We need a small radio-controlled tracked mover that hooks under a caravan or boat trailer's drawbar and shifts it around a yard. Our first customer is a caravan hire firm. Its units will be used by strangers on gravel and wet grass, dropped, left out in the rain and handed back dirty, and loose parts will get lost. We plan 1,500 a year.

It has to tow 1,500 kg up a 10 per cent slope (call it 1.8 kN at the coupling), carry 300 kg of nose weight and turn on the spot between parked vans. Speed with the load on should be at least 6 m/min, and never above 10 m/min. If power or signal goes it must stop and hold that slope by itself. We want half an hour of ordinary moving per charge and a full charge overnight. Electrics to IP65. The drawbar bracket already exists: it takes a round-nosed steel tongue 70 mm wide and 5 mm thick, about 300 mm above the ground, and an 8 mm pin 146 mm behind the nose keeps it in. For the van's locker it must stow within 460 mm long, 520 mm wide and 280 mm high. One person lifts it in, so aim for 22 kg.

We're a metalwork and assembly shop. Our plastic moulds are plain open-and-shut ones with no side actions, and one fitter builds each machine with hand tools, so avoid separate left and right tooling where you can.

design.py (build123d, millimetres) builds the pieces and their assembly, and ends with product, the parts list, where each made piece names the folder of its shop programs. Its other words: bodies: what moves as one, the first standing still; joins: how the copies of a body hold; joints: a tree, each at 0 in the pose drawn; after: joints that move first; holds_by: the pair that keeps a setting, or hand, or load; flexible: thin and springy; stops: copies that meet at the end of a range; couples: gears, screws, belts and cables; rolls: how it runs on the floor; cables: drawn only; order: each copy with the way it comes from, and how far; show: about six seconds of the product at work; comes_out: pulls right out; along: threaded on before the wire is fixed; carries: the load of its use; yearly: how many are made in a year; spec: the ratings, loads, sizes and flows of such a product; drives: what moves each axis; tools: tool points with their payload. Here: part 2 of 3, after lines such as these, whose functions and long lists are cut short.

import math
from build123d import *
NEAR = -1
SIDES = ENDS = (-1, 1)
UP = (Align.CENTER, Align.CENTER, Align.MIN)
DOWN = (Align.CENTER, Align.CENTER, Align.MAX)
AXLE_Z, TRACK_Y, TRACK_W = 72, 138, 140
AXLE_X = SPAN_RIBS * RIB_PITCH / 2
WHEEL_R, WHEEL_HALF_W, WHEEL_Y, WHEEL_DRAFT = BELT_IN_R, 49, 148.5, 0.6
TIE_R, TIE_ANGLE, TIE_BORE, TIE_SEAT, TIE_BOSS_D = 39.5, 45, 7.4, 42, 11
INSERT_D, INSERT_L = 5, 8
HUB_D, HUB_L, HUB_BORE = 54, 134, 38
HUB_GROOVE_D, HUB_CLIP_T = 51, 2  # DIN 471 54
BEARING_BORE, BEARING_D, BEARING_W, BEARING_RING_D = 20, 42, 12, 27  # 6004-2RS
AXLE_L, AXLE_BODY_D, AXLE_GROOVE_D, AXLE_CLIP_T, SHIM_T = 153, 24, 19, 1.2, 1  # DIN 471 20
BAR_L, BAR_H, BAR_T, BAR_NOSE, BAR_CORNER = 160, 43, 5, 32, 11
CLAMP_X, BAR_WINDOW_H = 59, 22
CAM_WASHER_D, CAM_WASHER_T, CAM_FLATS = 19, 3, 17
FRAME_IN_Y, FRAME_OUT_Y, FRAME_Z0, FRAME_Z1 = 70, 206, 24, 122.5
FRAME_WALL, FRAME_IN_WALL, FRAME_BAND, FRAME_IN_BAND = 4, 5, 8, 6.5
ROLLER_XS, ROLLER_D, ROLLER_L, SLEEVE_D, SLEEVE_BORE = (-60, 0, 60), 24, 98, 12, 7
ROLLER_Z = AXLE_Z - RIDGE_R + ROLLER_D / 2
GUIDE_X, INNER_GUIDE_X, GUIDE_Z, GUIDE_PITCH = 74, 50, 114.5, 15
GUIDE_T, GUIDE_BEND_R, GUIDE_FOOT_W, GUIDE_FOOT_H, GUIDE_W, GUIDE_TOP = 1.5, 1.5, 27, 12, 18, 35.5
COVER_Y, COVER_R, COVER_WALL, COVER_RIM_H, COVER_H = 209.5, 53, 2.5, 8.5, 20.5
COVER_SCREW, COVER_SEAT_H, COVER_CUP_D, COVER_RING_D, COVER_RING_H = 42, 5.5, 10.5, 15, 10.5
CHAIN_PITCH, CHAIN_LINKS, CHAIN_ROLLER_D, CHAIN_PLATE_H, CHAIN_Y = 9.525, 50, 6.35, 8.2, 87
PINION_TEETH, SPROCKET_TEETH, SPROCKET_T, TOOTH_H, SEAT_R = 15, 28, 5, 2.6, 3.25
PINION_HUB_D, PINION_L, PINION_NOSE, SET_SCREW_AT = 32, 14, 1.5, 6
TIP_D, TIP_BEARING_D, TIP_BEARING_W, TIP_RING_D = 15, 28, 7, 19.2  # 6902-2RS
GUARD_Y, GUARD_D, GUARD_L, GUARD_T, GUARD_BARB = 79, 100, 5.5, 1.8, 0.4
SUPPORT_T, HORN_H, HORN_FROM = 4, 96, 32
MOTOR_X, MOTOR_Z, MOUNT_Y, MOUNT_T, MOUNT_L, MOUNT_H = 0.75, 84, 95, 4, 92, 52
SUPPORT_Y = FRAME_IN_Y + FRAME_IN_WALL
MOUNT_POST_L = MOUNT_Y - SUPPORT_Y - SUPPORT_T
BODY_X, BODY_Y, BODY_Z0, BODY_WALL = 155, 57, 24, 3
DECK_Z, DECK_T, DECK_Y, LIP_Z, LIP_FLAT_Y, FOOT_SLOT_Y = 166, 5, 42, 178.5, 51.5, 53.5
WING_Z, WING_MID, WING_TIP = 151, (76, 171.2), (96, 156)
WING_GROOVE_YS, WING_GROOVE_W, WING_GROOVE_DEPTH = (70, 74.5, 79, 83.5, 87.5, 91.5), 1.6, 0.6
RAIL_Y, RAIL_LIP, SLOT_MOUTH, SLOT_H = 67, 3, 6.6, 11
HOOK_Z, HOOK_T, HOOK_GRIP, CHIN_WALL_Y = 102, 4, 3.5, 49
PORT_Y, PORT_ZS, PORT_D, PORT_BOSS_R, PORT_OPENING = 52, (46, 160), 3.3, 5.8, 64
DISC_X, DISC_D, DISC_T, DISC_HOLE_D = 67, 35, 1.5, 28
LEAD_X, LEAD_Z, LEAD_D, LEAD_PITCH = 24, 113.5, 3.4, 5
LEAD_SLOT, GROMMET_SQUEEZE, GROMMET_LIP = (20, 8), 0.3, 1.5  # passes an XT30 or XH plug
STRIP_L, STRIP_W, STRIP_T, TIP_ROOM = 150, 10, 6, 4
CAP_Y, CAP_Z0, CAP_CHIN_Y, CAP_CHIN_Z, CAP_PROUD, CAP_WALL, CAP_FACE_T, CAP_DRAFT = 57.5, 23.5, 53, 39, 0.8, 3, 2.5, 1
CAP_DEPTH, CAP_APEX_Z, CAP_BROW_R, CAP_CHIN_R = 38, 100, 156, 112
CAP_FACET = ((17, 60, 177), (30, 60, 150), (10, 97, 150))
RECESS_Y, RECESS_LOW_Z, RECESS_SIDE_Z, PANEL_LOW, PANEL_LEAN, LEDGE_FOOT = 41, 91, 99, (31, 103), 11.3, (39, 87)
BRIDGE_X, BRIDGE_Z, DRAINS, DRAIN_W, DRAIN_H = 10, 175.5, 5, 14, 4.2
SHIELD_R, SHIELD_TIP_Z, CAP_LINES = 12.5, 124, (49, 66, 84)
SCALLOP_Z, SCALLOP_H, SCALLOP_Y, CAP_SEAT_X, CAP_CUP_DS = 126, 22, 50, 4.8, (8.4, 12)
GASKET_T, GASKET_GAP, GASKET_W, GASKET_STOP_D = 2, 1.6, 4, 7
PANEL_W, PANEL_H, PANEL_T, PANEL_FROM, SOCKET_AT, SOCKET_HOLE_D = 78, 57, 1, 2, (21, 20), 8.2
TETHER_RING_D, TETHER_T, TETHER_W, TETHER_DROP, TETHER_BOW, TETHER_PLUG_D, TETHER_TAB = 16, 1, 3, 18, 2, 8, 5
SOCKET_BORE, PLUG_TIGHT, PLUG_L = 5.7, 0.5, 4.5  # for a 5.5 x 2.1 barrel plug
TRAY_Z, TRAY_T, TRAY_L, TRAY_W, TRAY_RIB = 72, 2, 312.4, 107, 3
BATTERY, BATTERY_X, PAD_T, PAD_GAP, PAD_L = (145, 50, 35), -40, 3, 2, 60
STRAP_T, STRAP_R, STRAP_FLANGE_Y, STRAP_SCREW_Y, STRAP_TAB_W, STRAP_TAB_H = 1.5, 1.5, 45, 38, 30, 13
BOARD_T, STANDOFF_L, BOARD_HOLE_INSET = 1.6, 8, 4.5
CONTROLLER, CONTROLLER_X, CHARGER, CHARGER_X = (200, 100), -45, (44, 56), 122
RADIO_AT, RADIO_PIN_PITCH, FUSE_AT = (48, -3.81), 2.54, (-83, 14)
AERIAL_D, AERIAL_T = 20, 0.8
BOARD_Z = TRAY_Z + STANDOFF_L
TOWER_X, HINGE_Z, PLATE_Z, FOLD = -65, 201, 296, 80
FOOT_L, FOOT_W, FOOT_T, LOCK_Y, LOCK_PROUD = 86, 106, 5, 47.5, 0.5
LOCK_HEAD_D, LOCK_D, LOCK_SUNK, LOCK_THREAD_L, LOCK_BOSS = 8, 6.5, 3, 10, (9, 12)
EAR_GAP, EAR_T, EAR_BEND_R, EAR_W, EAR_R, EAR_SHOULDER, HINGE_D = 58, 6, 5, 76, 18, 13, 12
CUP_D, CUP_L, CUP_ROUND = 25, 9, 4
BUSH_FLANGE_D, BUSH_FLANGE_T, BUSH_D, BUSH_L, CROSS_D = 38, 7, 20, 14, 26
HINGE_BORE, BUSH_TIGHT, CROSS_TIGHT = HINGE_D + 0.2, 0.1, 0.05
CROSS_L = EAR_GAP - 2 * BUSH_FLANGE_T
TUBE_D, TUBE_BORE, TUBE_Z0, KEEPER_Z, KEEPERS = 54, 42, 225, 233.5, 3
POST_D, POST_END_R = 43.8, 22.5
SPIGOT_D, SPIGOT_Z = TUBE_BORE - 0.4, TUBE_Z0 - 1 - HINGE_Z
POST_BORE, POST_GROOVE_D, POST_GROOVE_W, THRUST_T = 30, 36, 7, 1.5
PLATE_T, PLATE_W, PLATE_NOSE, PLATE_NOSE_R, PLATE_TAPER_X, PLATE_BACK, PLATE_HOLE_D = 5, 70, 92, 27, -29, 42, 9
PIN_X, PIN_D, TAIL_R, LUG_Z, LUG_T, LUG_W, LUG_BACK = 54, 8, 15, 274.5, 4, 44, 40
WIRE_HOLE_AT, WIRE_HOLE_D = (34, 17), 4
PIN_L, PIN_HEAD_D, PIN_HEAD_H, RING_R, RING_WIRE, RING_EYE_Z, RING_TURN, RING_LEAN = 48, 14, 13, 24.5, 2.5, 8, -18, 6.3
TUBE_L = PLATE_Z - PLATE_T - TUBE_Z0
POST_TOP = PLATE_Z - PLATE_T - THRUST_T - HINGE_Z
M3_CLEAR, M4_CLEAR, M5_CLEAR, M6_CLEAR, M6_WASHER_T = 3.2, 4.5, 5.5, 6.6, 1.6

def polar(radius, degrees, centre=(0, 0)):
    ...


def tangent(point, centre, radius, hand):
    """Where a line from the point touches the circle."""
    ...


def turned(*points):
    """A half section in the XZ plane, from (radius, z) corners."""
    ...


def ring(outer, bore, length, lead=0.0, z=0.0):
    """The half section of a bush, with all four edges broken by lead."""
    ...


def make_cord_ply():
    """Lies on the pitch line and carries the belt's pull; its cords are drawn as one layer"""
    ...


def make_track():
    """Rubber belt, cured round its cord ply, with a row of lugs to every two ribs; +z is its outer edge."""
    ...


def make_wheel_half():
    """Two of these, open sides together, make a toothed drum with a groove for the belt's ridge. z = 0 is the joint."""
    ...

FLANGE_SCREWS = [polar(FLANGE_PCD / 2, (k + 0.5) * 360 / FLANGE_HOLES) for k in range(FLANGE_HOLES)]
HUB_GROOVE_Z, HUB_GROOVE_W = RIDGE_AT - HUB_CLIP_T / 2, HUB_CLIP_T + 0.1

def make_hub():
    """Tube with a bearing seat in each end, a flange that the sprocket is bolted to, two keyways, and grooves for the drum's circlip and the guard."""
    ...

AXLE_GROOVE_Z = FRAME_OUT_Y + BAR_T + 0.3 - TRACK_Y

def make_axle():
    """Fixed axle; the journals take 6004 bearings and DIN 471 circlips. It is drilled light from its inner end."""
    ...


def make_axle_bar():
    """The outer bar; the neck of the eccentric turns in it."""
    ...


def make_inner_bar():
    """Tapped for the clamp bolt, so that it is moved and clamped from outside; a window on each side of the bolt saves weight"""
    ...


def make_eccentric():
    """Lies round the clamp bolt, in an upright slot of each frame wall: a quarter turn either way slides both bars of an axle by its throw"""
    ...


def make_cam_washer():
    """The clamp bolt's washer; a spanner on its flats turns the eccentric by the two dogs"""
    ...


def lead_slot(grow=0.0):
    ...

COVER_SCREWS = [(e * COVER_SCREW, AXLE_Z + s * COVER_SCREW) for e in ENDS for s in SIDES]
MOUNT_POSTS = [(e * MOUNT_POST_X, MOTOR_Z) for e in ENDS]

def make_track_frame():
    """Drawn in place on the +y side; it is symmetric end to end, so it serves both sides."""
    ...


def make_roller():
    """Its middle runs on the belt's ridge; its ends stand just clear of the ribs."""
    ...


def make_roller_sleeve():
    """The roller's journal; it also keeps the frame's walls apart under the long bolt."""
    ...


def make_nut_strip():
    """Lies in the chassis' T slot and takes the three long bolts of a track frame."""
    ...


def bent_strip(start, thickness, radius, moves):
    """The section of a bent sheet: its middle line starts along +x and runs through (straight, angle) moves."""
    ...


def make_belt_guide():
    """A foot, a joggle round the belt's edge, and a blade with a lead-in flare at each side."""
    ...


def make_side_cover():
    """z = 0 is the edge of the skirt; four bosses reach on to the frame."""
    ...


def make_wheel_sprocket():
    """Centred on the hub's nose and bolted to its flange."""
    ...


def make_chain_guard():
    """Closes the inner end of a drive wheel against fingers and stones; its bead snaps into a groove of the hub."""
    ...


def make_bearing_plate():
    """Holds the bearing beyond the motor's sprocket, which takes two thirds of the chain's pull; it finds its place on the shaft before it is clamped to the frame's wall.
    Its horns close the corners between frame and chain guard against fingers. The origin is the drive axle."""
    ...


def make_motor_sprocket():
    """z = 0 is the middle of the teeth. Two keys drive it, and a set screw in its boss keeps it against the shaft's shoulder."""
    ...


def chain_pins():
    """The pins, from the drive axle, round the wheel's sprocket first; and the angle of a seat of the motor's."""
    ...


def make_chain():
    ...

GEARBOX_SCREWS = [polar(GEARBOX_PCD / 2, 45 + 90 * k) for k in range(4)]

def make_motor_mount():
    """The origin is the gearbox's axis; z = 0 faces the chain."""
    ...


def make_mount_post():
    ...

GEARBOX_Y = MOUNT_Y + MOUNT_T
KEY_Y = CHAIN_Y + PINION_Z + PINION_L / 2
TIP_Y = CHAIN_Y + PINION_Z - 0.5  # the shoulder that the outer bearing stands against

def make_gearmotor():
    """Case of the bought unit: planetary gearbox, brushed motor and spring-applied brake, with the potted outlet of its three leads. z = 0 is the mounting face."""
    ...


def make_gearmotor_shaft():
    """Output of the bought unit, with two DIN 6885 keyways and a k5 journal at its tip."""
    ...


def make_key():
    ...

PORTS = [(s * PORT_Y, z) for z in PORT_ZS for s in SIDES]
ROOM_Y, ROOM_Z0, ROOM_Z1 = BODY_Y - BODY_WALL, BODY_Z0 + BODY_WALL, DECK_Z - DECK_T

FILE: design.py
def chassis_section():
    """The extrusion: a sealed box with a slotted deck, two hollow ribbed wings, a T slot and a hanging rail on each side, screw ports and tray rails."""
    slot_top, w = DECK_Z + FOOT_T + 0.5, BODY_WALL
    with BuildSketch() as section:
        with BuildLine():
            Polyline(WING_TIP, (WING_TIP[0], WING_Z), (BODY_Y, WING_Z), (BODY_Y, BODY_Z0), (0, BODY_Z0), (0, DECK_Z), (FOOT_SLOT_Y, DECK_Z), (FOOT_SLOT_Y, slot_top),
                     (DECK_Y, slot_top), (DECK_Y, LIP_Z - 1), (DECK_Y + 1, LIP_Z), (LIP_FLAT_Y, LIP_Z))
            wing = ThreePointArc((LIP_FLAT_Y, LIP_Z), WING_MID, WING_TIP)
        make_face()
        centre, radius = (wing.arc_center.X, wing.arc_center.Y), wing.radius
        on_wing = lambda y, under: (y, centre[1] + math.sqrt((radius - under) ** 2 - (y - centre[0]) ** 2))
        with BuildLine():
            RadiusArc(on_wing(BODY_Y, w + 0.3), on_wing(WING_TIP[0] - 5, w + 0.3), radius - w - 0.3)
            Polyline(on_wing(WING_TIP[0] - 5, w + 0.3), (WING_TIP[0] - 5, WING_Z + w), (BODY_Y, WING_Z + w), on_wing(BODY_Y, w + 0.3))
        make_face(mode=Mode.SUBTRACT)
        fillet([v for v in section.vertices() if abs(v.X - BODY_Y) < 0.01 and v.Y > WING_Z + 1], 1.5)
        for y in WING_GROOVE_YS:
            with Locations(Location(on_wing(y, 0), -math.degrees(math.asin((y - centre[0]) / radius)))):
                Polygon((-WING_GROOVE_W, WING_GROOVE_DEPTH), (0, -WING_GROOVE_DEPTH), (WING_GROOVE_W, WING_GROOVE_DEPTH), align=None, mode=Mode.SUBTRACT)
        with Locations((0, ROOM_Z0)):
            RectangleRounded(2 * ROOM_Y, ROOM_Z1 - ROOM_Z0, 2, align=(Align.CENTER, Align.MIN), mode=Mode.SUBTRACT)
        with Locations((BODY_Y, ROLLER_Z)):
            Rectangle(RAIL_Y - BODY_Y, SLOT_H + 2 * w, align=(Align.MIN, Align.CENTER))
            Rectangle(RAIL_Y - BODY_Y - RAIL_LIP, SLOT_H, align=(Align.MIN, Align.CENTER), mode=Mode.SUBTRACT)
            Rectangle(RAIL_Y - BODY_Y, SLOT_MOUTH, align=(Align.MIN, Align.CENTER), mode=Mode.SUBTRACT)
        with Locations((CHIN_WALL_Y, BODY_Z0)):  # the wall steps in with the cap's chin, so that the gasket lies on metal all round
            Rectangle(BODY_Y - CHIN_WALL_Y, PORT_ZS[0] - BODY_Z0, align=(Align.MIN, Align.MIN))
        with Locations((BODY_Y, ROLLER_Z)):  # room for the tips of the long bolts
            Rectangle(TIP_ROOM, SLOT_MOUTH + 0.6, align=(Align.MAX, Align.CENTER), mode=Mode.SUBTRACT)
        with Locations((RAIL_Y, HOOK_Z + HOOK_T)):  # the track frame hooks up behind this lip
            Rectangle(RAIL_Y - BODY_Y, HOOK_T, align=(Align.MAX, Align.MAX))
            Rectangle(RAIL_LIP, HOOK_T + HOOK_GRIP, align=(Align.MAX, Align.MAX))
        with Locations((LOCK_Y - LOCK_BOSS[0] / 2, ROOM_Z1)):  # metal for the blind threads of the foot screws
            Rectangle(ROOM_Y - LOCK_Y + LOCK_BOSS[0] / 2, LOCK_BOSS[1], align=(Align.MIN, Align.MAX))
        with Locations(*[(ROOM_Y, TRAY_Z + TRAY_T / 2 + s * (TRAY_T + TRAY_RIB + 0.4) / 2 + 0.2) for s in SIDES]):
            Rectangle(TRAY_RIB, TRAY_RIB, align=(Align.MAX, Align.CENTER))
        with Locations(*[(PORT_Y, z) for z in PORT_ZS]):  # the ports open away from the sealed room
            with Locations((BODY_Y - PORT_Y - PORT_BOSS_R, 0)):
                Circle(PORT_BOSS_R)
            Circle(PORT_D / 2, mode=Mode.SUBTRACT)
            Polygon((0, 0), polar(7, -PORT_OPENING / 2), polar(7, PORT_OPENING / 2), align=None, mode=Mode.SUBTRACT)
        mirror(about=Plane.YZ)
    return section.sketch


PORT_THREAD_L = 14


def make_chassis():
    section, slot = chassis_section(), lead_slot()
    with BuildPart() as chassis:
        with BuildSketch(Plane.YZ):
            add(section)
        extrude(amount=BODY_X, both=True)
        with Locations(Plane.YZ.offset(BODY_X), Plane((-BODY_X, 0, 0), x_dir=(0, -1, 0), z_dir=(-1, 0, 0))), Locations(*PORTS):
            Cylinder(2, PORT_THREAD_L, align=DOWN, mode=Mode.SUBTRACT)
        with Locations((DISC_X, 0, DECK_Z)):
            Cylinder(DISC_HOLE_D / 2, DECK_T, align=DOWN, mode=Mode.SUBTRACT)
        with Locations(*[(TOWER_X, s * LOCK_Y, DECK_Z) for s in SIDES]):
            Cylinder(LOCK_HEAD_D / 2, LIP_Z - DECK_Z, align=UP, mode=Mode.SUBTRACT)
            for d, depth in ((LOCK_D, LOCK_SUNK), (4, LOCK_SUNK + LOCK_THREAD_L), (3.3, LOCK_SUNK + LOCK_THREAD_L + 1.5)):
                Cylinder(d / 2, depth, align=DOWN, mode=Mode.SUBTRACT)
        with BuildSketch(Plane.XZ):
            with Locations((LEAD_X, LEAD_Z)):
                add(slot)
        extrude(amount=BODY_Y, both=True, mode=Mode.SUBTRACT)
    return chassis.part


def make_lead_grommet():
    """Slit along its holes with a knife, it is laid round a motor's three leads once their plugs are through; its slot squeezes it shut on them. z = 0 is the face of the wall."""
    flange, neck, barb = lead_slot(1), lead_slot(GROMMET_SQUEEZE), lead_slot(0.8)
    with BuildPart() as grommet:
        extrude(flange, amount=GROMMET_LIP)
        extrude(neck, amount=-BODY_WALL)
        with BuildSketch(Plane.XY.offset(-BODY_WALL)):
            add(barb)
        extrude(amount=-GROMMET_LIP, taper=35)
        with GridLocations(LEAD_PITCH, 0, 3, 1):
            Hole(LEAD_D / 2)
    return grommet.part


def make_deck_disc():
    """Closes the window through which the radio sees out of the metal body."""
    r, plug = DISC_D / 2, DISC_HOLE_D / 2 - 0.1
    section = turned((0, 0), (plug - 1.6, 0), (plug - 1.5, -DECK_T + 1), (plug - 0.5, -DECK_T + 1), (plug - 0.05, -DECK_T + 1.4), (plug, 0), (r, 0), (r, DISC_T - 0.6), (r - 0.6, DISC_T), (0, DISC_T))
    with BuildPart() as disc:
        revolve(section, Axis.Z)
    return disc.part


def panel_plane(lift=0.0):
    """The leaning floor of the cap's recess, from its lower edge: x across, y up the slope, z outward."""
    lean = math.radians(PANEL_LEAN)
    return Plane((PANEL_LOW[0], 0, PANEL_LOW[1]), x_dir=(0, 1, 0), z_dir=(math.cos(lean), 0, math.sin(lean))).offset(lift)


SHIELD_X = PANEL_LOW[0] - (SHIELD_TIP_Z - PANEL_LOW[1]) * math.tan(math.radians(PANEL_LEAN)) - SHIELD_R


def cap_bulge(wall):
    """All that lies behind the cap's face, or a wall behind it: two arcs in side view, less the facets on the wings."""
    a, b, c = (Vector(*p) for p in CAP_FACET)
    facet = Plane(b, z_dir=(c - b).cross(a - b)).offset(-wall)
    with BuildPart() as bulge:
        with BuildSketch(Plane.XZ):
            for radius, half in ((CAP_BROW_R, 1), (CAP_CHIN_R, -1)):
                with BuildLine():
                    arc = CenterArc((CAP_DEPTH - radius, CAP_APEX_Z), radius - wall, 0, half * 55)
                    Polyline(arc @ 1, (-radius, (arc @ 1).Y), (-radius, CAP_APEX_Z), arc @ 0)
                make_face()
        extrude(amount=WING_TIP[0] + 5, both=True)
        split(bisect_by=facet, keep=Keep.BOTTOM)
        split(bisect_by=Plane.XZ, keep=Keep.BOTTOM)
        mirror(about=Plane.XZ)
    return bulge.part


def cap_recess(wall):
    """The recess for the panel, open at the top, with the shield standing in it; or the same, a wall larger."""
    y, low, side, top = RECESS_Y + wall, RECESS_LOW_Z - wall, RECESS_SIDE_Z - wall, LIP_Z + 10
    lean = math.tan(math.radians(PANEL_LEAN))
    with BuildPart() as recess:
        with BuildSketch(Plane.YZ):
            with BuildLine():
                Polyline((y, side), (y, top), (-y, top), (-y, side))
                ThreePointArc((-y, side), (0, low), (y, side))
            make_face()
        extrude(amount=CAP_DEPTH + 4, taper=-CAP_DRAFT)
        with BuildSketch(Plane.XZ):
            with Locations((-wall * 1.02, 0)):
                Polygon(PANEL_LOW, LEDGE_FOOT, (2 * CAP_DEPTH, LEDGE_FOOT[1]), (2 * CAP_DEPTH, top), (PANEL_LOW[0] - (top - PANEL_LOW[1]) * lean, top), align=None)
        extrude(amount=CAP_Y, both=True, mode=Mode.INTERSECT)
        with Locations((SHIELD_X, 0, PANEL_LOW[1])):
            Cylinder(SHIELD_R - wall, top, align=UP, mode=Mode.SUBTRACT)
    return recess.part


def cap_rooms():
    """The hollows of an end cap: the sealed room, and a pocket in each wing."""
    behind, recess, w = cap_bulge(CAP_FACE_T), cap_recess(CAP_FACE_T), CAP_WALL
    y, chin, scallop = CAP_Y - w, CAP_CHIN_Y - w, SCALLOP_Y - w
    with BuildPart() as rooms:
        with BuildSketch(Plane.YZ):
            Polygon((0, CAP_Z0 + w), (chin, CAP_Z0 + w), (chin, PORT_ZS[0]), (y, PORT_ZS[0]), (y, SCALLOP_Z - SCALLOP_H / 2 - 2), (scallop, SCALLOP_Z - SCALLOP_H / 4 - 1), (scallop, SCALLOP_Z + SCALLOP_H / 4 + 1),
                    (y, SCALLOP_Z + SCALLOP_H / 2 + 2), (y, DECK_Z - w), (0, DECK_Z - w), align=None)
            mirror(about=Plane.YZ)
        extrude(amount=CAP_DEPTH, taper=CAP_DRAFT)
        add(recess, mode=Mode.SUBTRACT)
        for s in SIDES:
            with BuildSketch(Plane.YZ):
                Polygon(*[(s * a, b) for a, b in ((CAP_Y, WING_Z + 2), (WING_TIP[0] - 2, WING_Z + 2), (WING_TIP[0] - 2, WING_TIP[1] - 0.5), (86, 163), (WING_MID[0], WING_MID[1] - 2.2), (64, 174), (LIP_FLAT_Y, LIP_Z - 2),
                                                  (RECESS_Y + w + 0.5, LIP_Z - 2), (RECESS_Y + w + 0.5, DECK_Z), (CAP_Y, DECK_Z))][::s], align=None)
            extrude(amount=CAP_DEPTH - 8, taper=CAP_DRAFT)
        add(behind, mode=Mode.INTERSECT)
        for z, cup in zip(PORT_ZS, CAP_CUP_DS):
            with Locations(Plane.YZ), Locations(*[(s * PORT_Y, z) for s in SIDES]):
                Cone(cup / 2 + 1.8, cup / 2 + 2.6, CAP_DEPTH, align=UP, mode=Mode.SUBTRACT)
        with BuildSketch(Plane.YZ.offset(CAP_DEPTH)):  # ribs that stop the tray
            with Locations(*[(s * (RECESS_Y - 6), TRAY_Z) for s in SIDES]):
                Rectangle(2.2, 16)
        extrude(amount=-CAP_DEPTH, taper=0.6, mode=Mode.SUBTRACT)
    return rooms.part


def seal_outline(grow):
    with BuildSketch() as outline:
        Polygon((0, CAP_Z0 - grow), (CAP_CHIN_Y + grow, CAP_Z0 - grow), (CAP_CHIN_Y + grow, CAP_CHIN_Z - grow), (CAP_Y + grow, CAP_CHIN_Z + 2 - grow), (CAP_Y + grow, DECK_Z + grow), (0, DECK_Z + grow), align=None)
        mirror(about=Plane.YZ)
    return outline.sketch


def make_end_cap():
    """x = 0 lies on the end of the chassis; the mould opens along x."""
    bulge, recess, rooms, seal = cap_bulge(0), cap_recess(0), cap_rooms(), seal_outline(0.3)
    top, tip, under = LIP_Z + CAP_PROUD, (WING_TIP[0] + CAP_PROUD, WING_TIP[1] + CAP_PROUD), WING_Z - CAP_PROUD
    with BuildPart() as cap:
        with BuildSketch(Plane.YZ):
            with BuildLine():
                Polyline(tip, (tip[0], under), (CAP_Y, under), (CAP_Y, CAP_CHIN_Z + 2), (CAP_CHIN_Y, CAP_CHIN_Z), (CAP_CHIN_Y, CAP_Z0), (0, CAP_Z0), (0, DECK_Z), (RECESS_Y, DECK_Z), (RECESS_Y, top), (LIP_FLAT_Y, top))
                ThreePointArc((LIP_FLAT_Y, top), (WING_MID[0] + CAP_PROUD / 2, WING_MID[1] + CAP_PROUD), tip)
            make_face()
            mirror(about=Plane.YZ)
        extrude(amount=CAP_DEPTH + 1, taper=CAP_DRAFT)
        add(bulge, mode=Mode.INTERSECT)
        add(recess, mode=Mode.SUBTRACT)
        with BuildSketch(Plane.YZ):  # the bridge, whose slots drain the deck
            with Locations((0, DECK_Z - 1)):
                Rectangle(2 * RECESS_Y + 2, BRIDGE_Z - DECK_Z + 1, align=(Align.CENTER, Align.MIN))
        extrude(amount=BRIDGE_X, taper=CAP_DRAFT)
        with BuildSketch(Plane.YZ):
            with Locations((0, DECK_Z + 0.9 + DRAIN_H / 2)), GridLocations(2 * RECESS_Y / DRAINS, 0, DRAINS, 1):
                Rectangle(DRAIN_W, DRAIN_H)
        extrude(amount=BRIDGE_X, taper=-CAP_DRAFT, mode=Mode.SUBTRACT)
        for s in SIDES:  # finger scallops
            with BuildSketch(Plane.YZ.offset(CAP_SEAT_X - 1)):
                Polygon(*[(s * a, SCALLOP_Z + b * SCALLOP_H) for a, b in ((CAP_Y + 1, -0.53), (CAP_Y + 1, 0.53), (SCALLOP_Y, 0.25), (SCALLOP_Y, -0.25))][::s], align=None)
            extrude(amount=CAP_DEPTH, taper=-CAP_DRAFT, mode=Mode.SUBTRACT)
        with BuildSketch(Plane.XZ):  # grooves across the lower face
            with Locations(*[(CAP_DEPTH - CAP_CHIN_R + math.sqrt(CAP_CHIN_R**2 - (z - CAP_APEX_Z) ** 2), z) for z in CAP_LINES]):
                Polygon((-0.9, 0), (3, -3), (3, 3), align=None)
        extrude(amount=RECESS_Y, both=True, mode=Mode.SUBTRACT)
        add(rooms, mode=Mode.SUBTRACT)
        with BuildSketch(Plane.YZ):  # room for the gasket, which a stop round each screw lets be squeezed by a fifth
            add(seal)
            with Locations(*PORTS):
                Circle(GASKET_STOP_D / 2, mode=Mode.SUBTRACT)
        extrude(amount=GASKET_GAP, mode=Mode.SUBTRACT)
        for z, cup in zip(PORT_ZS, CAP_CUP_DS):
            with Locations(Plane.YZ.offset(CAP_SEAT_X)), Locations(*[(s * PORT_Y, z) for s in SIDES]):
                Cone(cup / 2 - 0.3, cup / 2 + 0.2, CAP_DEPTH, align=UP, mode=Mode.SUBTRACT)
                Cylinder(M4_CLEAR / 2, CAP_SEAT_X, align=DOWN, mode=Mode.SUBTRACT)
        with Locations(panel_plane(-CAP_FACE_T / 2).from_local_coords((SOCKET_AT[0], SOCKET_AT[1], 0))):
            Cylinder(SOCKET_HOLE_D / 2 + 0.3, 8, rotation=(0, 90, 0), mode=Mode.SUBTRACT)
    return cap.part


def make_cap_gasket():
    """Follows the rim of the sealed room, and passes inside the four screws"""
    outline = seal_outline(0)
    with BuildSketch() as window:
        with Locations((0, CAP_Z0 + GASKET_W)):
            Rectangle(2 * (CAP_Y - GASKET_W), DECK_Z - CAP_Z0 - 2 * GASKET_W, align=(Align.CENTER, Align.MIN))
        with Locations(*PORTS):
            Circle(PORT_BOSS_R + 0.7, mode=Mode.SUBTRACT)
        with GridLocations(2 * CAP_CHIN_Y, 0, 2, 1):
            Rectangle(2 * GASKET_W, 2 * PORT_ZS[0], mode=Mode.SUBTRACT)
    with BuildPart() as gasket:
        with BuildSketch():
            add(outline)
            add(window.sketch, mode=Mode.SUBTRACT)
            with Locations(*PORTS):
                Circle(GASKET_STOP_D / 2 + 0.1, mode=Mode.SUBTRACT)
        extrude(amount=GASKET_T)
    return gasket.part


def make_end_panel():
    """The notch goes round the shield; the hole takes the M8 thread of the socket or the button."""
    lean = math.radians(PANEL_LEAN)
    tip, rise = (SHIELD_TIP_Z - PANEL_LOW[1]) / math.cos(lean) - 1, SHIELD_R / math.sin(lean)
    with BuildPart() as panel:
        with BuildSketch():
            with Locations((0, PANEL_FROM + PANEL_H / 2)):
                RectangleRounded(PANEL_W, PANEL_H, 1)
            with Locations((0, tip + rise)):
                Ellipse(SHIELD_R + 0.3, rise, mode=Mode.SUBTRACT)
            with Locations(SOCKET_AT):
                Circle(SOCKET_HOLE_D / 2, mode=Mode.SUBTRACT)
        extrude(amount=PANEL_T)
    return panel.part


def make_socket_cap():
    """A ring under the socket's flange, and a plug with a pull tab, hanging open. The tether is moulded as a bow, 33 long, so that it folds over without pulling"""
    bow, r = math.hypot(TETHER_BOW, TETHER_DROP / 2), (SOCKET_BORE + PLUG_TIGHT) / 2
    section = turned((0, 0), (r + 0.05, 0), (r - 0.05, PLUG_L - 1), (r - 0.6, PLUG_L), (1.1, PLUG_L), (1.1, 0.5), (0, 0.5))
    with BuildPart() as plug:
        revolve(section, Axis.Z)
    with BuildPart() as cap:
        with BuildSketch():
            with Locations((TETHER_BOW, -TETHER_DROP / 2)):
                Circle(bow + TETHER_W / 2)
                Circle(bow - TETHER_W / 2, mode=Mode.SUBTRACT)
            Rectangle(4 * bow, 4 * TETHER_DROP, align=(Align.MIN, Align.CENTER), mode=Mode.INTERSECT)
            Circle(TETHER_RING_D / 2)
            with Locations((0, -TETHER_DROP)):
                Circle(TETHER_PLUG_D / 2)
                RectangleRounded(TETHER_PLUG_D / 2 + TETHER_TAB, TETHER_TAB, 2, align=(Align.MAX, Align.CENTER))
            Circle(4, mode=Mode.SUBTRACT)
        extrude(amount=TETHER_T)
        with Locations((0, -TETHER_DROP, TETHER_T)):
            add(plug.part)
    return cap.part


# ---------------------------------------------------------------- electrics


def board_holes(size):
    """One in each corner; the controller has two more beside the motor plugs."""
    columns = (-1, 0, 1) if size == CONTROLLER else ENDS
    return [(a * (size[0] / 2 - BOARD_HOLE_INSET), b * (size[1] / 2 - BOARD_HOLE_INSET)) for a in columns for b in SIDES]


STANDOFFS = [(x + a, b) for size, x in ((CONTROLLER, CONTROLLER_X), (CHARGER, CHARGER_X)) for a, b in board_holes(size)]
STRAP_SCREWS = [(BATTERY_X, s * STRAP_SCREW_Y) for s in SIDES]
RADIO_PINS = [(a * RADIO_PIN_PITCH, b * RADIO_PIN_PITCH) for b in range(4) for a in range(2)]
STRAP_DEPTH = BATTERY[2] + 2 * PAD_GAP
STRAP_IN_X, STRAP_IN_Y = BATTERY[0] / 2 + 0.3, BATTERY[1] / 2 + 0.3


def make_tray():
    """Slides into the chassis' rails with the boards on top and the battery beneath."""
    with BuildPart() as tray:
        with BuildSketch():
            RectangleRounded(TRAY_L, TRAY_W, 4)
            with Locations(*STANDOFFS):
                Circle(2.1, mode=Mode.SUBTRACT)
            with Locations(*STRAP_SCREWS):
                Circle(2.7, mode=Mode.SUBTRACT)
        extrude(amount=TRAY_T)
    return tray.part


def make_battery_strap():
    """A hat section with a stop tab at each end of the battery; z = 0 is the underside of the tray."""
    bend = STRAP_R + STRAP_T
    half = bent_strip((0, -STRAP_DEPTH - STRAP_T / 2), STRAP_T, STRAP_R, [(STRAP_IN_Y - STRAP_R, 90), (STRAP_DEPTH - STRAP_R - bend, -90), (STRAP_FLANGE_Y - STRAP_IN_Y - bend, 0)])
    tab = bent_strip((0, -STRAP_DEPTH - STRAP_T / 2), STRAP_T, STRAP_R, [(STRAP_IN_X - STRAP_R, 90), (STRAP_TAB_H - STRAP_R, 0)])
    with BuildPart() as strap:
        with BuildSketch(Plane.XZ):
            add(tab)
            mirror(about=Plane.YZ)
        extrude(amount=STRAP_TAB_W / 2, both=True)
        with BuildSketch(Plane.YZ):
            add(half)
            mirror(about=Plane.YZ)
        extrude(amount=PAD_L / 2, both=True)
        with GridLocations(0, 2 * STRAP_SCREW_Y, 1, 2):
            Hole(M4_CLEAR / 2)
    return strap.part


def make_battery_pad():
    with BuildPart() as pad:
        with BuildSketch():
            RectangleRounded(PAD_L, BATTERY[1] - 4, 3)
        extrude(amount=PAD_T)
    return pad.part


def make_battery():
    with BuildPart() as battery:
        Box(*BATTERY)
        fillet(battery.edges(), 3)
    return battery.part


def bare_board(size, holes=()):
    with BuildPart() as board:
        with BuildSketch():
            Rectangle(*size)
            with Locations(*board_holes(size)):
                Circle(M3_CLEAR / 2, mode=Mode.SUBTRACT)
            for at, d in holes:
                with Locations(at):
                    Circle(d / 2, mode=Mode.SUBTRACT)
        extrude(amount=BOARD_T)
    return board.part


def make_controller_board():
    """With the holes for the fuse holder's peg and the radio's pins."""
    return bare_board(CONTROLLER, [(FUSE_AT, 2.4), *[((RADIO_AT[0] + x, RADIO_AT[1] + y), 1) for x, y in RADIO_PINS]])


def make_charger_board():
    return bare_board(CHARGER)


def make_radio_module():
    with BuildPart() as module:
        with Locations((RADIO_PIN_PITCH / 2, 1.5 * RADIO_PIN_PITCH)):
            Box(5, 10, 8.5, align=UP)
            with Locations((11, 0, 8.5)):
                Box(29, 15, 1.2, align=UP)
            with Locations((9, 0, 9.7)):
                Box(4, 4, 1, align=UP)
        with Locations(*RADIO_PINS):
            Cylinder(0.45, 3, align=DOWN)
    return module.part


# ---------------------------------------------------------------- tower


def make_foot_plate():
    """Slides under the lips of the deck; two pins through lip, plate and deck take the pull."""
    with BuildPart() as foot:
        with BuildSketch():
            RectangleRounded(FOOT_L, FOOT_W, 2)
            with GridLocations(0, 2 * LOCK_Y, 1, 2):
                Circle(LOCK_D / 2, mode=Mode.SUBTRACT)
        extrude(amount=FOOT_T)
    return foot.part


LOCK_TOP, LOCK_TIP, LOCK_BORE, LOCK_PLAY = LIP_Z + LOCK_PROUD - DECK_Z - FOOT_T, 0.5 - FOOT_T - LOCK_SUNK, 4.2, 0.06


def make_foot_pin():
    """A hollow pin in double shear, under the head of a foot screw, which clamps the foot plate to the deck by the pin's shoulder at z = 0"""
    head, r = (LOCK_HEAD_D - LOCK_PLAY) / 2, (LOCK_D - LOCK_PLAY) / 2
    section = turned((LOCK_BORE / 2, LOCK_TIP), (r - 0.4, LOCK_TIP), (r, LOCK_TIP + 0.4), (r, 0), (head, 0), (head, LOCK_TOP), (LOCK_BORE / 2, LOCK_TOP))
    with BuildPart() as pin:
        revolve(section, Axis.Z)
    return pin.part


EAR_HOLE_Z = HINGE_Z - DECK_Z - FOOT_T


def make_tower_bracket():
    """A U with two tapering ears; z = 0 lies on the foot plate."""
    half = bent_strip((0, EAR_T / 2), EAR_T, EAR_BEND_R, [(EAR_GAP / 2 - EAR_BEND_R, 90), (EAR_HOLE_Z + EAR_R, 0)])
    touch = tangent((EAR_W / 2, EAR_SHOULDER), (0, EAR_HOLE_Z), EAR_R, 1)
    with BuildPart() as bracket:
        with BuildSketch(Plane.XZ):
            add(half)
            mirror(about=Plane.YZ)
        extrude(amount=EAR_W, both=True)
        with BuildSketch(Plane.YZ):
            with BuildLine():
                Polyline(touch, (EAR_W / 2, EAR_SHOULDER), (EAR_W / 2, -1), (-EAR_W / 2, -1), (-EAR_W / 2, EAR_SHOULDER), (-touch[0], touch[1]))
                ThreePointArc((-touch[0], touch[1]), (0, EAR_HOLE_Z + EAR_R), touch)
            make_face()
            with Locations((0, EAR_HOLE_Z)):
                Circle(HINGE_D / 2 + 0.15, mode=Mode.SUBTRACT)
        extrude(amount=EAR_GAP, both=True, mode=Mode.INTERSECT)
    return bracket.part


def make_post():
    """The inner tube; the origin is the hinge. The tower head turns in grease on its spigot, with the keeper screws in the groove."""
    r, groove = SPIGOT_D / 2, KEEPER_Z - HINGE_Z
    section = turned((POST_BORE / 2, -POST_END_R), (POST_D / 2, -POST_END_R), (POST_D / 2, SPIGOT_Z), (r, SPIGOT_Z), (r, groove - POST_GROOVE_W / 2), (POST_GROOVE_D / 2, groove - POST_GROOVE_W / 2), (POST_GROOVE_D / 2, groove + POST_GROOVE_W / 2),
                     (r, groove + POST_GROOVE_W / 2), (r, POST_TOP - 1), (r - 1, POST_TOP), (POST_BORE / 2, POST_TOP))
    with BuildPart() as post:
        revolve(section, Axis.Z)
        with BuildSketch(Plane.YZ):
            Rectangle(2 * TUBE_D, TUBE_D, align=(Align.CENTER, Align.MAX))
            Circle(POST_END_R, mode=Mode.SUBTRACT)
            Circle(CROSS_D / 2)
        extrude(amount=TUBE_D, both=True, mode=Mode.SUBTRACT)
    return post.part


def make_cross_tube():
    """Pressed through the post."""
    section = ring(CROSS_D + CROSS_TIGHT, BUSH_D, CROSS_L, 0.5, -CROSS_L / 2)
    with BuildPart() as tube:
        revolve(section, Axis.Z)
    return tube.part


def make_hinge_bush():
    """Pressed into the cross tube; its flange is the friction disc that keeps the tower where it is put."""
    bore, r, f = HINGE_BORE / 2, (BUSH_D + BUSH_TIGHT) / 2, BUSH_FLANGE_D / 2
    section = turned((bore, -BUSH_L), (r - 0.5, -BUSH_L), (r, 0.5 - BUSH_L), (r, 0), (f - 0.5, 0), (f, 0.5), (f, BUSH_FLANGE_T - 0.5), (f - 0.5, BUSH_FLANGE_T), (bore + 0.5, BUSH_FLANGE_T), (bore, BUSH_FLANGE_T - 0.5))
    with BuildPart() as bush:
        revolve(section, Axis.Z)
    return bush.part


def make_hinge_cup():
    with BuildPart() as cup:
        Cylinder(CUP_D / 2, CUP_L, align=UP)
        fillet(cup.edges().group_by(Axis.Z)[-1], CUP_ROUND)
        Hole(HINGE_D / 2 + 0.25)
    return cup.part


def make_swivel_tube():
    r, bore = TUBE_D / 2, TUBE_BORE / 2
    section = turned((bore + 1, 0), (r - 0.5, 0), (r, 0.5), (r, TUBE_L), (bore, TUBE_L), (bore, 1))
    with BuildPart() as tube:
        revolve(section, Axis.Z)
        with Locations((0, 0, KEEPER_Z - TUBE_Z0)), PolarLocations(bore, KEEPERS):
            Cylinder(3, 2 * (r - bore), rotation=(0, 90, 0), mode=Mode.SUBTRACT)
    return tube.part


def tail():
    """The eye for the linchpin, on the coupling plate and on the lug under it."""
    with BuildSketch() as eye:
        with Locations((PIN_X, 0)):
            Circle(TAIL_R)
            Rectangle(PIN_X - TUBE_D / 2, 2 * TAIL_R, align=(Align.MAX, Align.CENTER))
    return eye.sketch


def make_coupling_plate():
    """The tongue that slides into the drawbar's bracket; the origin is on the swivel axis."""
    eye, nose, half = tail(), (PLATE_NOSE_R - PLATE_NOSE, 0), PLATE_W / 2
    touch = tangent((PLATE_TAPER_X, half), nose, PLATE_NOSE_R, 1)
    with BuildPart() as plate:
        with BuildSketch() as outline:
            with BuildLine():
                Polyline(touch, (PLATE_TAPER_X, half), (PLATE_BACK, half), (PLATE_BACK, -half), (PLATE_TAPER_X, -half), (touch[0], -touch[1]))
                ThreePointArc((touch[0], -touch[1]), (-PLATE_NOSE, 0), touch)
            make_face()
            add(eye)
            fillet([v for v in outline.vertices() if abs(v.X - PLATE_BACK) < 0.01], 2)
            Circle(PLATE_HOLE_D / 2, mode=Mode.SUBTRACT)
            with Locations((PIN_X, 0)):
                Circle(PIN_D / 2 + 0.25, mode=Mode.SUBTRACT)
        extrude(amount=PLATE_T)
    return plate.part


def make_pin_lug():
    """The small hole takes the linchpin's wire, which hangs slack and isn't drawn."""
    eye = tail()
    with BuildPart() as lug:
        with BuildSketch() as outline:
            with Locations((LUG_BACK, 0)):
                Rectangle(LUG_BACK - 18, LUG_W, align=(Align.MAX, Align.CENTER))
            add(eye)
            fillet([v for v in outline.vertices() if abs(v.X - LUG_BACK) < 0.01], 2)
            Circle(TUBE_D / 2 + 0.05, mode=Mode.SUBTRACT)
            with Locations(WIRE_HOLE_AT):
                Circle(WIRE_HOLE_D / 2, mode=Mode.SUBTRACT)
            with Locations((PIN_X, 0)):
                Circle(PIN_D / 2 + 0.25, mode=Mode.SUBTRACT)
        extrude(amount=LUG_T)
    return lug.part


RING_PLACE = Pos(0, 0, RING_EYE_Z) * Rot(0, -RING_LEAN, 0) * Pos(0, 0, -RING_R) * Rot(0, 90, 0)


def make_linchpin():
    section = turned((0, -PIN_L), (PIN_D / 2 - 0.6, -PIN_L), (PIN_D / 2, 0.6 - PIN_L), (PIN_D / 2, 0), (PIN_HEAD_D / 2, 0), (PIN_HEAD_D / 2, PIN_HEAD_H - 1), (PIN_HEAD_D / 2 - 1, PIN_HEAD_H), (0, PIN_HEAD_H))
    with BuildPart() as pin:
        revolve(section, Axis.Z)
        Box(PIN_HEAD_D, PIN_HEAD_D - 3, 2 * PIN_L, mode=Mode.INTERSECT)
        with Locations(RING_PLACE):
            Torus(RING_R, RING_WIRE / 2 + 0.05, mode=Mode.SUBTRACT)
    return pin.part


def make_linchpin_ring():
    """Open spring ring; its two ends stand in the pin's head and snap it down against the shank."""
    with BuildPart() as hoop:
        with BuildSketch(Plane.XZ.rotated((0, 0, 183))):
            with Locations((RING_R, 0)):
                Circle(RING_WIRE / 2)
        revolve(axis=Axis.Z, revolution_arc=354)
    return hoop.part


# ---------------------------------------------------------------- standard parts

SOCKET_KEY = {4: 3, 5: 4}
HEX_HEAD = {6: (10, 4), 8: (13, 5.3), 12: (18, 7.5)}


def shank(d, length, top=0.0):
    lead = min(0.12 * d, 0.6)
    return [(0, -length), (d / 2 - lead, -length), (d / 2, lead - length), (d / 2, top)]


def socket_screw(section, top, key, depth):
    with BuildPart() as screw:
        revolve(section, Axis.Z)
        with BuildSketch(Plane.XY.offset(top)):
            RegularPolygon(key / 2, 6, major_radius=False)
        extrude(amount=-depth, mode=Mode.SUBTRACT)
    return screw.part


def cap_screw(d, length):
    head = {4: 7, 5: 8.5}[d] / 2
    return socket_screw(turned(*shank(d, length), (head, 0), (head, 0.9 * d), (head - 0.09 * d, d), (0, d)), d, SOCKET_KEY[d], 0.55 * d)


def button_screw(d, length):
    head, high, key = {4: (3.8, 2.2, 2.5), 6: (5.25, 3.3, 4)}[d]
    with BuildSketch(Plane.XZ) as section:
        with BuildLine():
            Polyline((0.42 * head + 0.4, high), (0, high), *shank(d, length), (head, 0), (head, 0.15 * high))
            RadiusArc((head, 0.15 * high), (0.42 * head + 0.4, high), -head * 1.05)
        make_face()
    return socket_screw(section.sketch, high, key, 0.55 * high)


def sunk_screw(d, length):
    return socket_screw(turned(*shank(d, length, -0.62 * d), (1.12 * d, 0), (0, 0)), 0, {5: 3, 6: 4}[d], 0.4 * d)


def set_screw(d, length):
    return socket_screw(turned(*shank(d, length), (0, 0)), 0, d / 2, 0.45 * d)


def pan_screw(d, length):
    section = turned(*shank(d, length), (2.8, 0), (2.8, 1.1), (1.6, 2.4), (0, 2.4))
    with BuildPart() as screw:
        revolve(section, Axis.Z)
        with Locations((0, 0, 2.4)), PolarLocations(0, 2, 0, 180):
            Box(3, 0.6, 1.4, align=DOWN, mode=Mode.SUBTRACT)
    return screw.part


def hexagon(flats, high):
    corner, lead = flats / math.sqrt(3), flats * 0.062
    section = turned((0, 0), (flats / 2, 0), (corner, lead), (corner, high - lead), (flats / 2, high), (0, high))
    with BuildPart() as head:
        with BuildSketch():
            RegularPolygon(flats / 2, 6, major_radius=False)
        extrude(amount=high)
        revolve(section, Axis.Z, mode=Mode.INTERSECT)
    return head.part


def hex_bolt(d, length):
    head, section = hexagon(*HEX_HEAD[d]), turned(*shank(d, length), (0, 0))
    with BuildPart() as bolt:
        add(head)
        revolve(section, Axis.Z)
    return bolt.part


def hex_nut(d, flats, high, collar=0.0):
    body = hexagon(flats, high)
    with BuildPart() as nut:
        add(body)
        if collar:
            with Locations((0, 0, high)):
                Cone(0.47 * flats, 0.4 * flats, collar, align=UP)
        Cylinder(d / 2, high + collar, align=UP, mode=Mode.SUBTRACT)
    return nut.part


def revolved(section):
    with BuildPart() as part:
        revolve(section, Axis.Z)
    return part.part


def circlip(groove, outer, thick, lug):
    """DIN 471, with its eyes toward +x."""
    with BuildPart() as clip:
        with BuildSketch():
            with Locations((-0.02 * groove, 0)):
                Circle(outer / 2)
            with Locations(*[(groove / 2 + lug / 2, s * 0.75 * lug) for s in SIDES]):
                RectangleRounded(lug * 1.1, lug, lug / 3)
                Circle(lug / 5, mode=Mode.SUBTRACT)
            Circle(groove / 2, mode=Mode.SUBTRACT)
            Rectangle(outer, lug / 2, align=(Align.MIN, Align.CENTER), mode=Mode.SUBTRACT)
        extrude(amount=thick)
    return clip.part


def make_charge_socket():
    return revolved(turned((0, -13), (3.25, -13), (3.25, -8), (4, -8), (4, 0), (5, 0), (5, 2), (SOCKET_BORE / 2, 2), (SOCKET_BORE / 2, -7), (1, -7), (1, 1), (0, 1)))


def make_button():
    return revolved(turned((0, -15), (3.25, -15), (3.25, -9), (4, -9), (4, 0), (5, 0), (5, 0.6), (4.2, 1.4), (3, 1.4), (3, 1), (2.7, 1), (2.7, 1.6), (0, 1.6)))


# ---------------------------------------------------------------- places


def across(side, x, y, z, turn=0):
    """On one side, with the piece's z pointing outward; turn is about y, as seen from -y."""
    return Pos(x, side * y, z) * Rot(90, 0, 0) * Rot(0, 0, turn) * Rot(0 if side == NEAR else 180, 0, 0)


def inward(side, x, y, z, turn=0):
    return across(-side, x, -y, z, turn)


def upright(side):
    """The turn that keeps a piece's y up when its z points to this side."""
    return 0 if side == NEAR else 180


def at_end(end):
    return Rot(0, 0, 0 if end > 0 else 180) * Pos(BODY_X, 0, 0)


def on_panel(end, lift):
    return at_end(end) * panel_plane(lift).location * Pos(*SOCKET_AT)


def on_hinge(end, x):
    return Pos(TOWER_X + end * x, 0, HINGE_Z) * Rot(0, 90 * end, 0)


FLIP = Rot(180, 0, 0)
DRIVE, IDLER = -1, 1  # the wheels under the tower drive
WHEELS = [(s, e) for s in SIDES for e in (DRIVE, IDLER)]
HALVES = [across(s, e * AXLE_X, WHEEL_Y, AXLE_Z) * flip for s, e in WHEELS for flip in (Location(), FLIP)]
HUB_ENDS = [across(s, e * AXLE_X, TRACK_Y, AXLE_Z) * flip for s, e in WHEELS for flip in (Location(), FLIP)]
CLAMPS = [across(s, e * CLAMP_X, FRAME_OUT_Y, AXLE_Z, upright(s)) for s, e in WHEELS]
SECTIONS = [Rot(0, 0, upright(s)) for s in SIDES]
GUIDES = [place(s, e * x, y, GUIDE_Z, upright(s * way)) for s in SIDES for place, way, x, y in ((across, 1, GUIDE_X, FRAME_OUT_Y), (inward, -1, INNER_GUIDE_X, FRAME_IN_Y)) for e in ENDS]
ROLLERS = [(s, x) for s in SIDES for x in ROLLER_XS]
SHAFT_TURN = chain_pins()[1] - 180
PINIONS = [across(s, MOTOR_X, CHAIN_Y, MOTOR_Z, SHAFT_TURN) for s in SIDES]
KEEPER_PLACES = [Pos(TOWER_X, 0, KEEPER_Z) * Rot(0, 0, k * 360 / KEEPERS) * Pos(TUBE_D / 2, 0, 0) * Rot(0, 90, 0) for k in range(KEEPERS)]
BATTERY_Z = TRAY_Z - STRAP_DEPTH / 2
PIN_PLACE = Pos(TOWER_X + PIN_X, 0, PLATE_Z) * Rot(0, 0, RING_TURN)

if __name__ == "__main__":
    track, frame, cover, guide, bar = make_track(), make_track_frame(), make_side_cover(), make_belt_guide(), make_axle_bar()
    wheel_half, hub, axle, roller, sleeve, strip = make_wheel_half(), make_hub(), make_axle(), make_roller(), make_roller_sleeve(), make_nut_strip()
    chain, sprocket, pinion, mount, mount_post = make_chain(), make_wheel_sprocket(), make_motor_sprocket(), make_motor_mount(), make_mount_post()
    gearmotor, shaft, key, guard, ply = make_gearmotor(), make_gearmotor_shaft(), make_key(), make_chain_guard(), make_cord_ply()
    cap, gasket, panel, pad, bush, cup = make_end_cap(), make_cap_gasket(), make_end_panel(), make_battery_pad(), make_hinge_bush(), make_hinge_cup()
    inner_ring, outer_ring = revolved(ring(BEARING_RING_D, BEARING_BORE, BEARING_W)), revolved(ring(BEARING_D, BEARING_RING_D + 0.2, BEARING_W, 0.3))
    shim, insert = revolved(ring(26, BEARING_BORE + 0.1, SHIM_T)), revolved(ring(INSERT_D, 4, INSERT_L, z=-INSERT_L))
    tip_inner, tip_outer = revolved(ring(TIP_RING_D, TIP_D, TIP_BEARING_W)), revolved(ring(TIP_BEARING_D, TIP_RING_D + 0.2, TIP_BEARING_W, 0.3))
    washer_m6, eccentric, cam_washer, inner_bar = revolved(ring(12, 6.4, M6_WASHER_T)), make_eccentric(), make_cam_washer(), make_inner_bar()
    axle_clip, hub_clip = circlip(AXLE_GROOVE_D, 23.4, AXLE_CLIP_T, 4), circlip(HUB_GROOVE_D, 60, HUB_CLIP_T, 6.5)
    panel_nut, grommet, support, foot_pin = hex_nut(8, 13, 4), make_lead_grommet(), make_bearing_plate(), make_foot_pin()
    standoff, clinch_nut = revolved(ring(4.2, 3, STANDOFF_L)), revolved(turned((2, -0.9), (2.7, -0.9), (2.7, 0), (3.95, 0), (3.95, 2), (2, 2)))
    tie_screw, cover_screw, guide_screw, strap_screw, sprocket_screw = cap_screw(4, 50), cap_screw(4, 16), cap_screw(4, 8), cap_screw(4, 6), cap_screw(5, 14)
    gearbox_screw, post_screw, mount_screw, board_screw, pinion_screw = sunk_screw(5, 12), sunk_screw(6, 12), sunk_screw(6, 16), pan_screw(3, 6), set_screw(5, 6)
    clamp_bolt, frame_bolt, keeper, lock_screw = hex_bolt(8, 150), hex_bolt(6, 150), button_screw(6, 10), button_screw(4, 25)

    assembly = Compound(children=[
        Location() * make_chassis(),  # Chassis-1
        Pos(DISC_X, 0, DECK_Z) * make_deck_disc(),  # Deck disc-1
        Pos(DISC_X, 0, DECK_Z - AERIAL_T) * revolved(ring(AERIAL_D, 0, AERIAL_T)),  # Aerial-1
        *[inward(s, LEAD_X, y, LEAD_Z) * grommet for s in SIDES for y in (ROOM_Y, FRAME_IN_Y + FRAME_IN_BAND - BODY_WALL)],  # Lead grommet
        *[at_end(e) * cap for e in ENDS],  # End cap
        *[at_end(e) * Plane.YZ.location * gasket for e in ENDS],  # Cap gasket
        *[at_end(e) * Plane.YZ.offset(CAP_SEAT_X).location * Pos(*port) * cover_screw for e in ENDS for port in PORTS],  # Cap screw
        *[at_end(e) * panel_plane().location * panel for e in ENDS],  # End panel
        on_panel(-1, PANEL_T) * make_button(),  # Button-1
        on_panel(1, PANEL_T) * make_socket_cap(),  # Socket cap-1
        on_panel(1, PANEL_T + TETHER_T) * make_charge_socket(),  # Charge socket-1
        *[on_panel(e, -CAP_FACE_T) * FLIP * panel_nut for e in ENDS],  # Panel nut
        Pos(0, 0, TRAY_Z) * make_tray(),  # Tray-1
        *[Pos(x, y, TRAY_Z) * standoff for x, y in STANDOFFS],  # Standoff
        *[Pos(x, y, TRAY_Z + TRAY_T) * clinch_nut for x, y in STRAP_SCREWS],  # Clinch nut
        Pos(CONTROLLER_X, 0, BOARD_Z) * make_controller_board(),  # Controller board-1
        Pos(CHARGER_X, 0, BOARD_Z) * make_charger_board(),  # Charger board-1
        Pos(CONTROLLER_X + RADIO_AT[0], RADIO_AT[1], BOARD_Z + BOARD_T) * make_radio_module(),  # Radio module-1
        *[Pos(x, y, BOARD_Z + BOARD_T) * board_screw for x, y in STANDOFFS],  # Board screw
        Pos(BATTERY_X, 0, BATTERY_Z) * make_battery(),  # Battery-1
        *[Pos(BATTERY_X, 0, z) * pad for z in (TRAY_Z - PAD_T, TRAY_Z - STRAP_DEPTH)],  # Battery pad
        Pos(BATTERY_X, 0, TRAY_Z) * make_battery_strap(),  # Battery strap-1
        *[Pos(x, y, TRAY_Z - STRAP_T) * FLIP * strap_screw for x, y in STRAP_SCREWS],  # Strap screw
        *[Rot(0, 0, 180 - upright(s)) * frame for s in SIDES],  # Track frame
        *[across(s, 0, RAIL_Y - RAIL_LIP, ROLLER_Z) * strip for s in SIDES],  # Nut strip
        *[across(s, x, WHEEL_Y, ROLLER_Z) * roller for s, x in ROLLERS],  # Roller
        *[across(s, x, WHEEL_Y, ROLLER_Z) * sleeve for s, x in ROLLERS],  # Roller sleeve
        *[across(s, x, FRAME_OUT_Y, ROLLER_Z) * washer_m6 for s, x in ROLLERS],  # Frame washer
        *[across(s, x, FRAME_OUT_Y + M6_WASHER_T, ROLLER_Z) * frame_bolt for s, x in ROLLERS],  # Frame bolt
        *[across(s, e * AXLE_X, FRAME_OUT_Y, AXLE_Z, 0 if e > 0 else 180) * bar for s, e in WHEELS],  # Axle bar
        *[inward(s, e * AXLE_X, FRAME_IN_Y, AXLE_Z, 0 if e > 0 else 180) * inner_bar for s, e in WHEELS],  # Inner bar
        *[place * eccentric for place in CLAMPS],  # Eccentric
        *[place * Pos(0, 0, BAR_T) * cam_washer for place in CLAMPS],  # Cam washer
        *[place * Pos(0, 0, BAR_T + CAM_WASHER_T) * clamp_bolt for place in CLAMPS],  # Clamp bolt
        *[across(s, e * AXLE_X, TRACK_Y, AXLE_Z) * axle for s, e in WHEELS],  # Axle
        *[across(s, e * AXLE_X, TRACK_Y, AXLE_Z) * hub for s, e in WHEELS],  # Hub
        *[place * Pos(0, 0, HUB_L / 2 - BEARING_W) * inner_ring for place in HUB_ENDS],  # Bearing inner ring
        *[place * Pos(0, 0, HUB_L / 2 - BEARING_W) * outer_ring for place in HUB_ENDS],  # Bearing outer ring
        *[place * Pos(0, 0, HUB_L / 2) * shim for place in HUB_ENDS],  # Shim
        *[place * Pos(0, 0, AXLE_GROOVE_Z) * axle_clip for place in HUB_ENDS],  # Axle circlip
        *[place * wheel_half for place in HALVES],  # Wheel half
        *[place * Pos(*polar(TIE_R, TIE_ANGLE + a)) * FLIP * insert for place in HALVES for a in (0, 180)],  # Wheel insert
        *[place * Pos(*polar(TIE_R, a - TIE_ANGLE), TIE_SEAT) * tie_screw for place in HALVES for a in (0, 180)],  # Wheel screw
        *[across(s, e * AXLE_X, TRACK_Y + HUB_GROOVE_Z, AXLE_Z, 90) * hub_clip for s, e in WHEELS],  # Hub circlip
        *[across(s, DRIVE * AXLE_X, CHAIN_Y, AXLE_Z) * sprocket for s in SIDES],  # Wheel sprocket
        *[inward(s, DRIVE * AXLE_X + a, CHAIN_Y - SPROCKET_T / 2, AXLE_Z + b) * sprocket_screw for s in SIDES for a, b in FLANGE_SCREWS],  # Sprocket screw
        *[inward(s, DRIVE * AXLE_X, GUARD_Y, AXLE_Z) * guard for s in SIDES],  # Chain guard
        *[Pos(DRIVE * AXLE_X, s * CHAIN_Y, AXLE_Z) * Rot(90, 0, 0) * chain for s in SIDES],  # Chain
        *[Pos(DRIVE * AXLE_X, s * (SUPPORT_Y + SUPPORT_T / 2), AXLE_Z) * Rot(90, 0, 0) * support for s in SIDES],  # Bearing plate
        *[inward(s, MOTOR_X, TIP_Y, MOTOR_Z) * tip_inner for s in SIDES],  # Shaft bearing inner ring
        *[inward(s, MOTOR_X, TIP_Y, MOTOR_Z) * tip_outer for s in SIDES],  # Shaft bearing outer ring
        *[across(s, MOTOR_X, MOUNT_Y, MOTOR_Z) * mount for s in SIDES],  # Motor mount
        *[across(s, x, MOUNT_Y - MOUNT_POST_L, z) * mount_post for s in SIDES for x, z in MOUNT_POSTS],  # Mount post
        *[across(s, x, GEARBOX_Y, z) * post_screw for s in SIDES for x, z in MOUNT_POSTS],  # Post screw
        *[inward(s, x, FRAME_IN_Y, z) * mount_screw for s in SIDES for x, z in MOUNT_POSTS],  # Mount screw
        *[across(s, MOTOR_X, GEARBOX_Y, MOTOR_Z, upright(s) / 2) * gearmotor for s in SIDES],  # Gearmotor
        *[across(s, MOTOR_X, GEARBOX_Y, MOTOR_Z, SHAFT_TURN) * shaft for s in SIDES],  # Gearmotor shaft
        *[inward(s, MOTOR_X + a, MOUNT_Y, MOTOR_Z + b) * gearbox_screw for s in SIDES for a, b in GEARBOX_SCREWS],  # Gearbox screw
        *[across(s, MOTOR_X, KEY_Y, MOTOR_Z, SHAFT_TURN + a) * key for s in SIDES for a in (0, 180)],  # Key
        *[place * pinion for place in PINIONS],  # Motor sprocket
        *[place * Pos(0, PINION_HUB_D / 2 - 0.02, SET_SCREW_AT) * Rot(-90, 0, 0) * pinion_screw for place in PINIONS],  # Set screw
        *[turn * across(NEAR, 0, TRACK_Y, AXLE_Z) * track for turn in SECTIONS],  # Track
        *[turn * across(NEAR, 0, TRACK_Y, AXLE_Z) * ply for turn in SECTIONS],  # Cord ply
        *[place * guide for place in GUIDES],  # Belt guide
        *[place * Pos(s * GUIDE_PITCH / 2, 0, GUIDE_T) * guide_screw for place in GUIDES for s in SIDES],  # Guide screw
        *[across(s, 0, COVER_Y, AXLE_Z, upright(s)) * cover for s in SIDES],  # Side cover
        *[across(s, x, COVER_Y + COVER_SEAT_H, z) * cover_screw for s in SIDES for x, z in COVER_SCREWS],  # Cover screw
        Pos(TOWER_X, 0, DECK_Z) * make_foot_plate(),  # Foot plate-1
        Pos(TOWER_X, 0, DECK_Z + FOOT_T) * make_tower_bracket(),  # Tower bracket-1
        *[Pos(TOWER_X, s * LOCK_Y, DECK_Z + FOOT_T) * foot_pin for s in SIDES],  # Foot pin
        *[Pos(TOWER_X, s * LOCK_Y, LIP_Z + LOCK_PROUD) * lock_screw for s in SIDES],  # Foot screw
        *[on_hinge(e, EAR_GAP / 2 + EAR_T) * cup for e in ENDS],  # Hinge cup
        on_hinge(1, EAR_GAP / 2 + EAR_T + CUP_L) * hex_bolt(HINGE_D, 110),  # Hinge bolt-1
        on_hinge(-1, EAR_GAP / 2 + EAR_T + CUP_L) * hex_nut(HINGE_D, 18, 10.8, 3.6),  # Hinge nut-1
        Pos(TOWER_X, 0, HINGE_Z) * make_post(),  # Post-1
        on_hinge(1, 0) * make_cross_tube(),  # Cross tube-1
        *[on_hinge(e, CROSS_L / 2) * bush for e in ENDS],  # Hinge bush
        Pos(TOWER_X, 0, HINGE_Z + POST_TOP) * revolved(ring(38, 22, THRUST_T)),  # Thrust washer-1
        Pos(TOWER_X, 0, TUBE_Z0) * make_swivel_tube(),  # Swivel tube-1
        Pos(TOWER_X, 0, PLATE_Z - PLATE_T) * make_coupling_plate(),  # Coupling plate-1
        Pos(TOWER_X, 0, LUG_Z) * make_pin_lug(),  # Pin lug-1
        *[place * washer_m6 for place in KEEPER_PLACES],  # Keeper washer
        *[place * Pos(0, 0, M6_WASHER_T) * keeper for place in KEEPER_PLACES],  # Keeper screw
        PIN_PLACE * make_linchpin(),  # Linchpin-1
        PIN_PLACE * RING_PLACE * make_linchpin_ring(),  # Linchpin ring-1
    ])


# ---------------------------------------------------------------- the product


def copies(name, count, group=0):
    """The names of one group of count copies."""
    return [f"{name}-{group * count + k + 1}" for k in range(count)]


def put(names, way=None, travel=30, **how):
    return {"put": [names] if isinstance(names, str) else names, **({"from": list(way), "travel": travel} if way else {}), **how}


def made(name, material, finish, **more):
    return {name: {"folder": name.lower().replace(" ", "_"), "material": material, "finish": finish, **more}}


def thread(d, pitch, start, end, male=False):
    return {"male": male, "d": d, "pitch": pitch, "from": list(start), "to": list(end)}


HANDS = ("left", "right")  # the tower's end is the front, so the left track is at -y
MOTOR_RPM, GEAR_RATIO = 9700, 200
GEARMOTOR = (f"sealed IP65 brake gearmotor with potted leads: brushed DC motor 14.4 V 16 A 175 W for 10 minutes, {MOTOR_RPM} rpm free, with thermistor; spring-applied brake 0.2 N m; "
             f"planetary gearbox {GEAR_RATIO}:1, 35 N m rated, 50 peak, 700 N radial")
LINCHPIN = "ring linchpin 8 x 48 with 120 mm stainless wire on its ring, the free end to be crimped through the pin lug"
ZINC, BRIGHT, SILVER, BLACK = "zinc steel", "stainless steel", "aluminium", "#2b2b2d plastic"
WHEEL_SPEED = 6 * MOTOR_RPM / GEAR_RATIO * PINION_TEETH / SPROCKET_TEETH  # degrees a second: 9 m/min free, and 7 at the rated pull
OUT_OF_PANEL = {e: (e * math.cos(math.radians(PANEL_LEAN)), 0, math.sin(math.radians(PANEL_LEAN))) for e in ENDS}
ABOVE, BELOW = (0, 0, 1), (0, 0, -1)
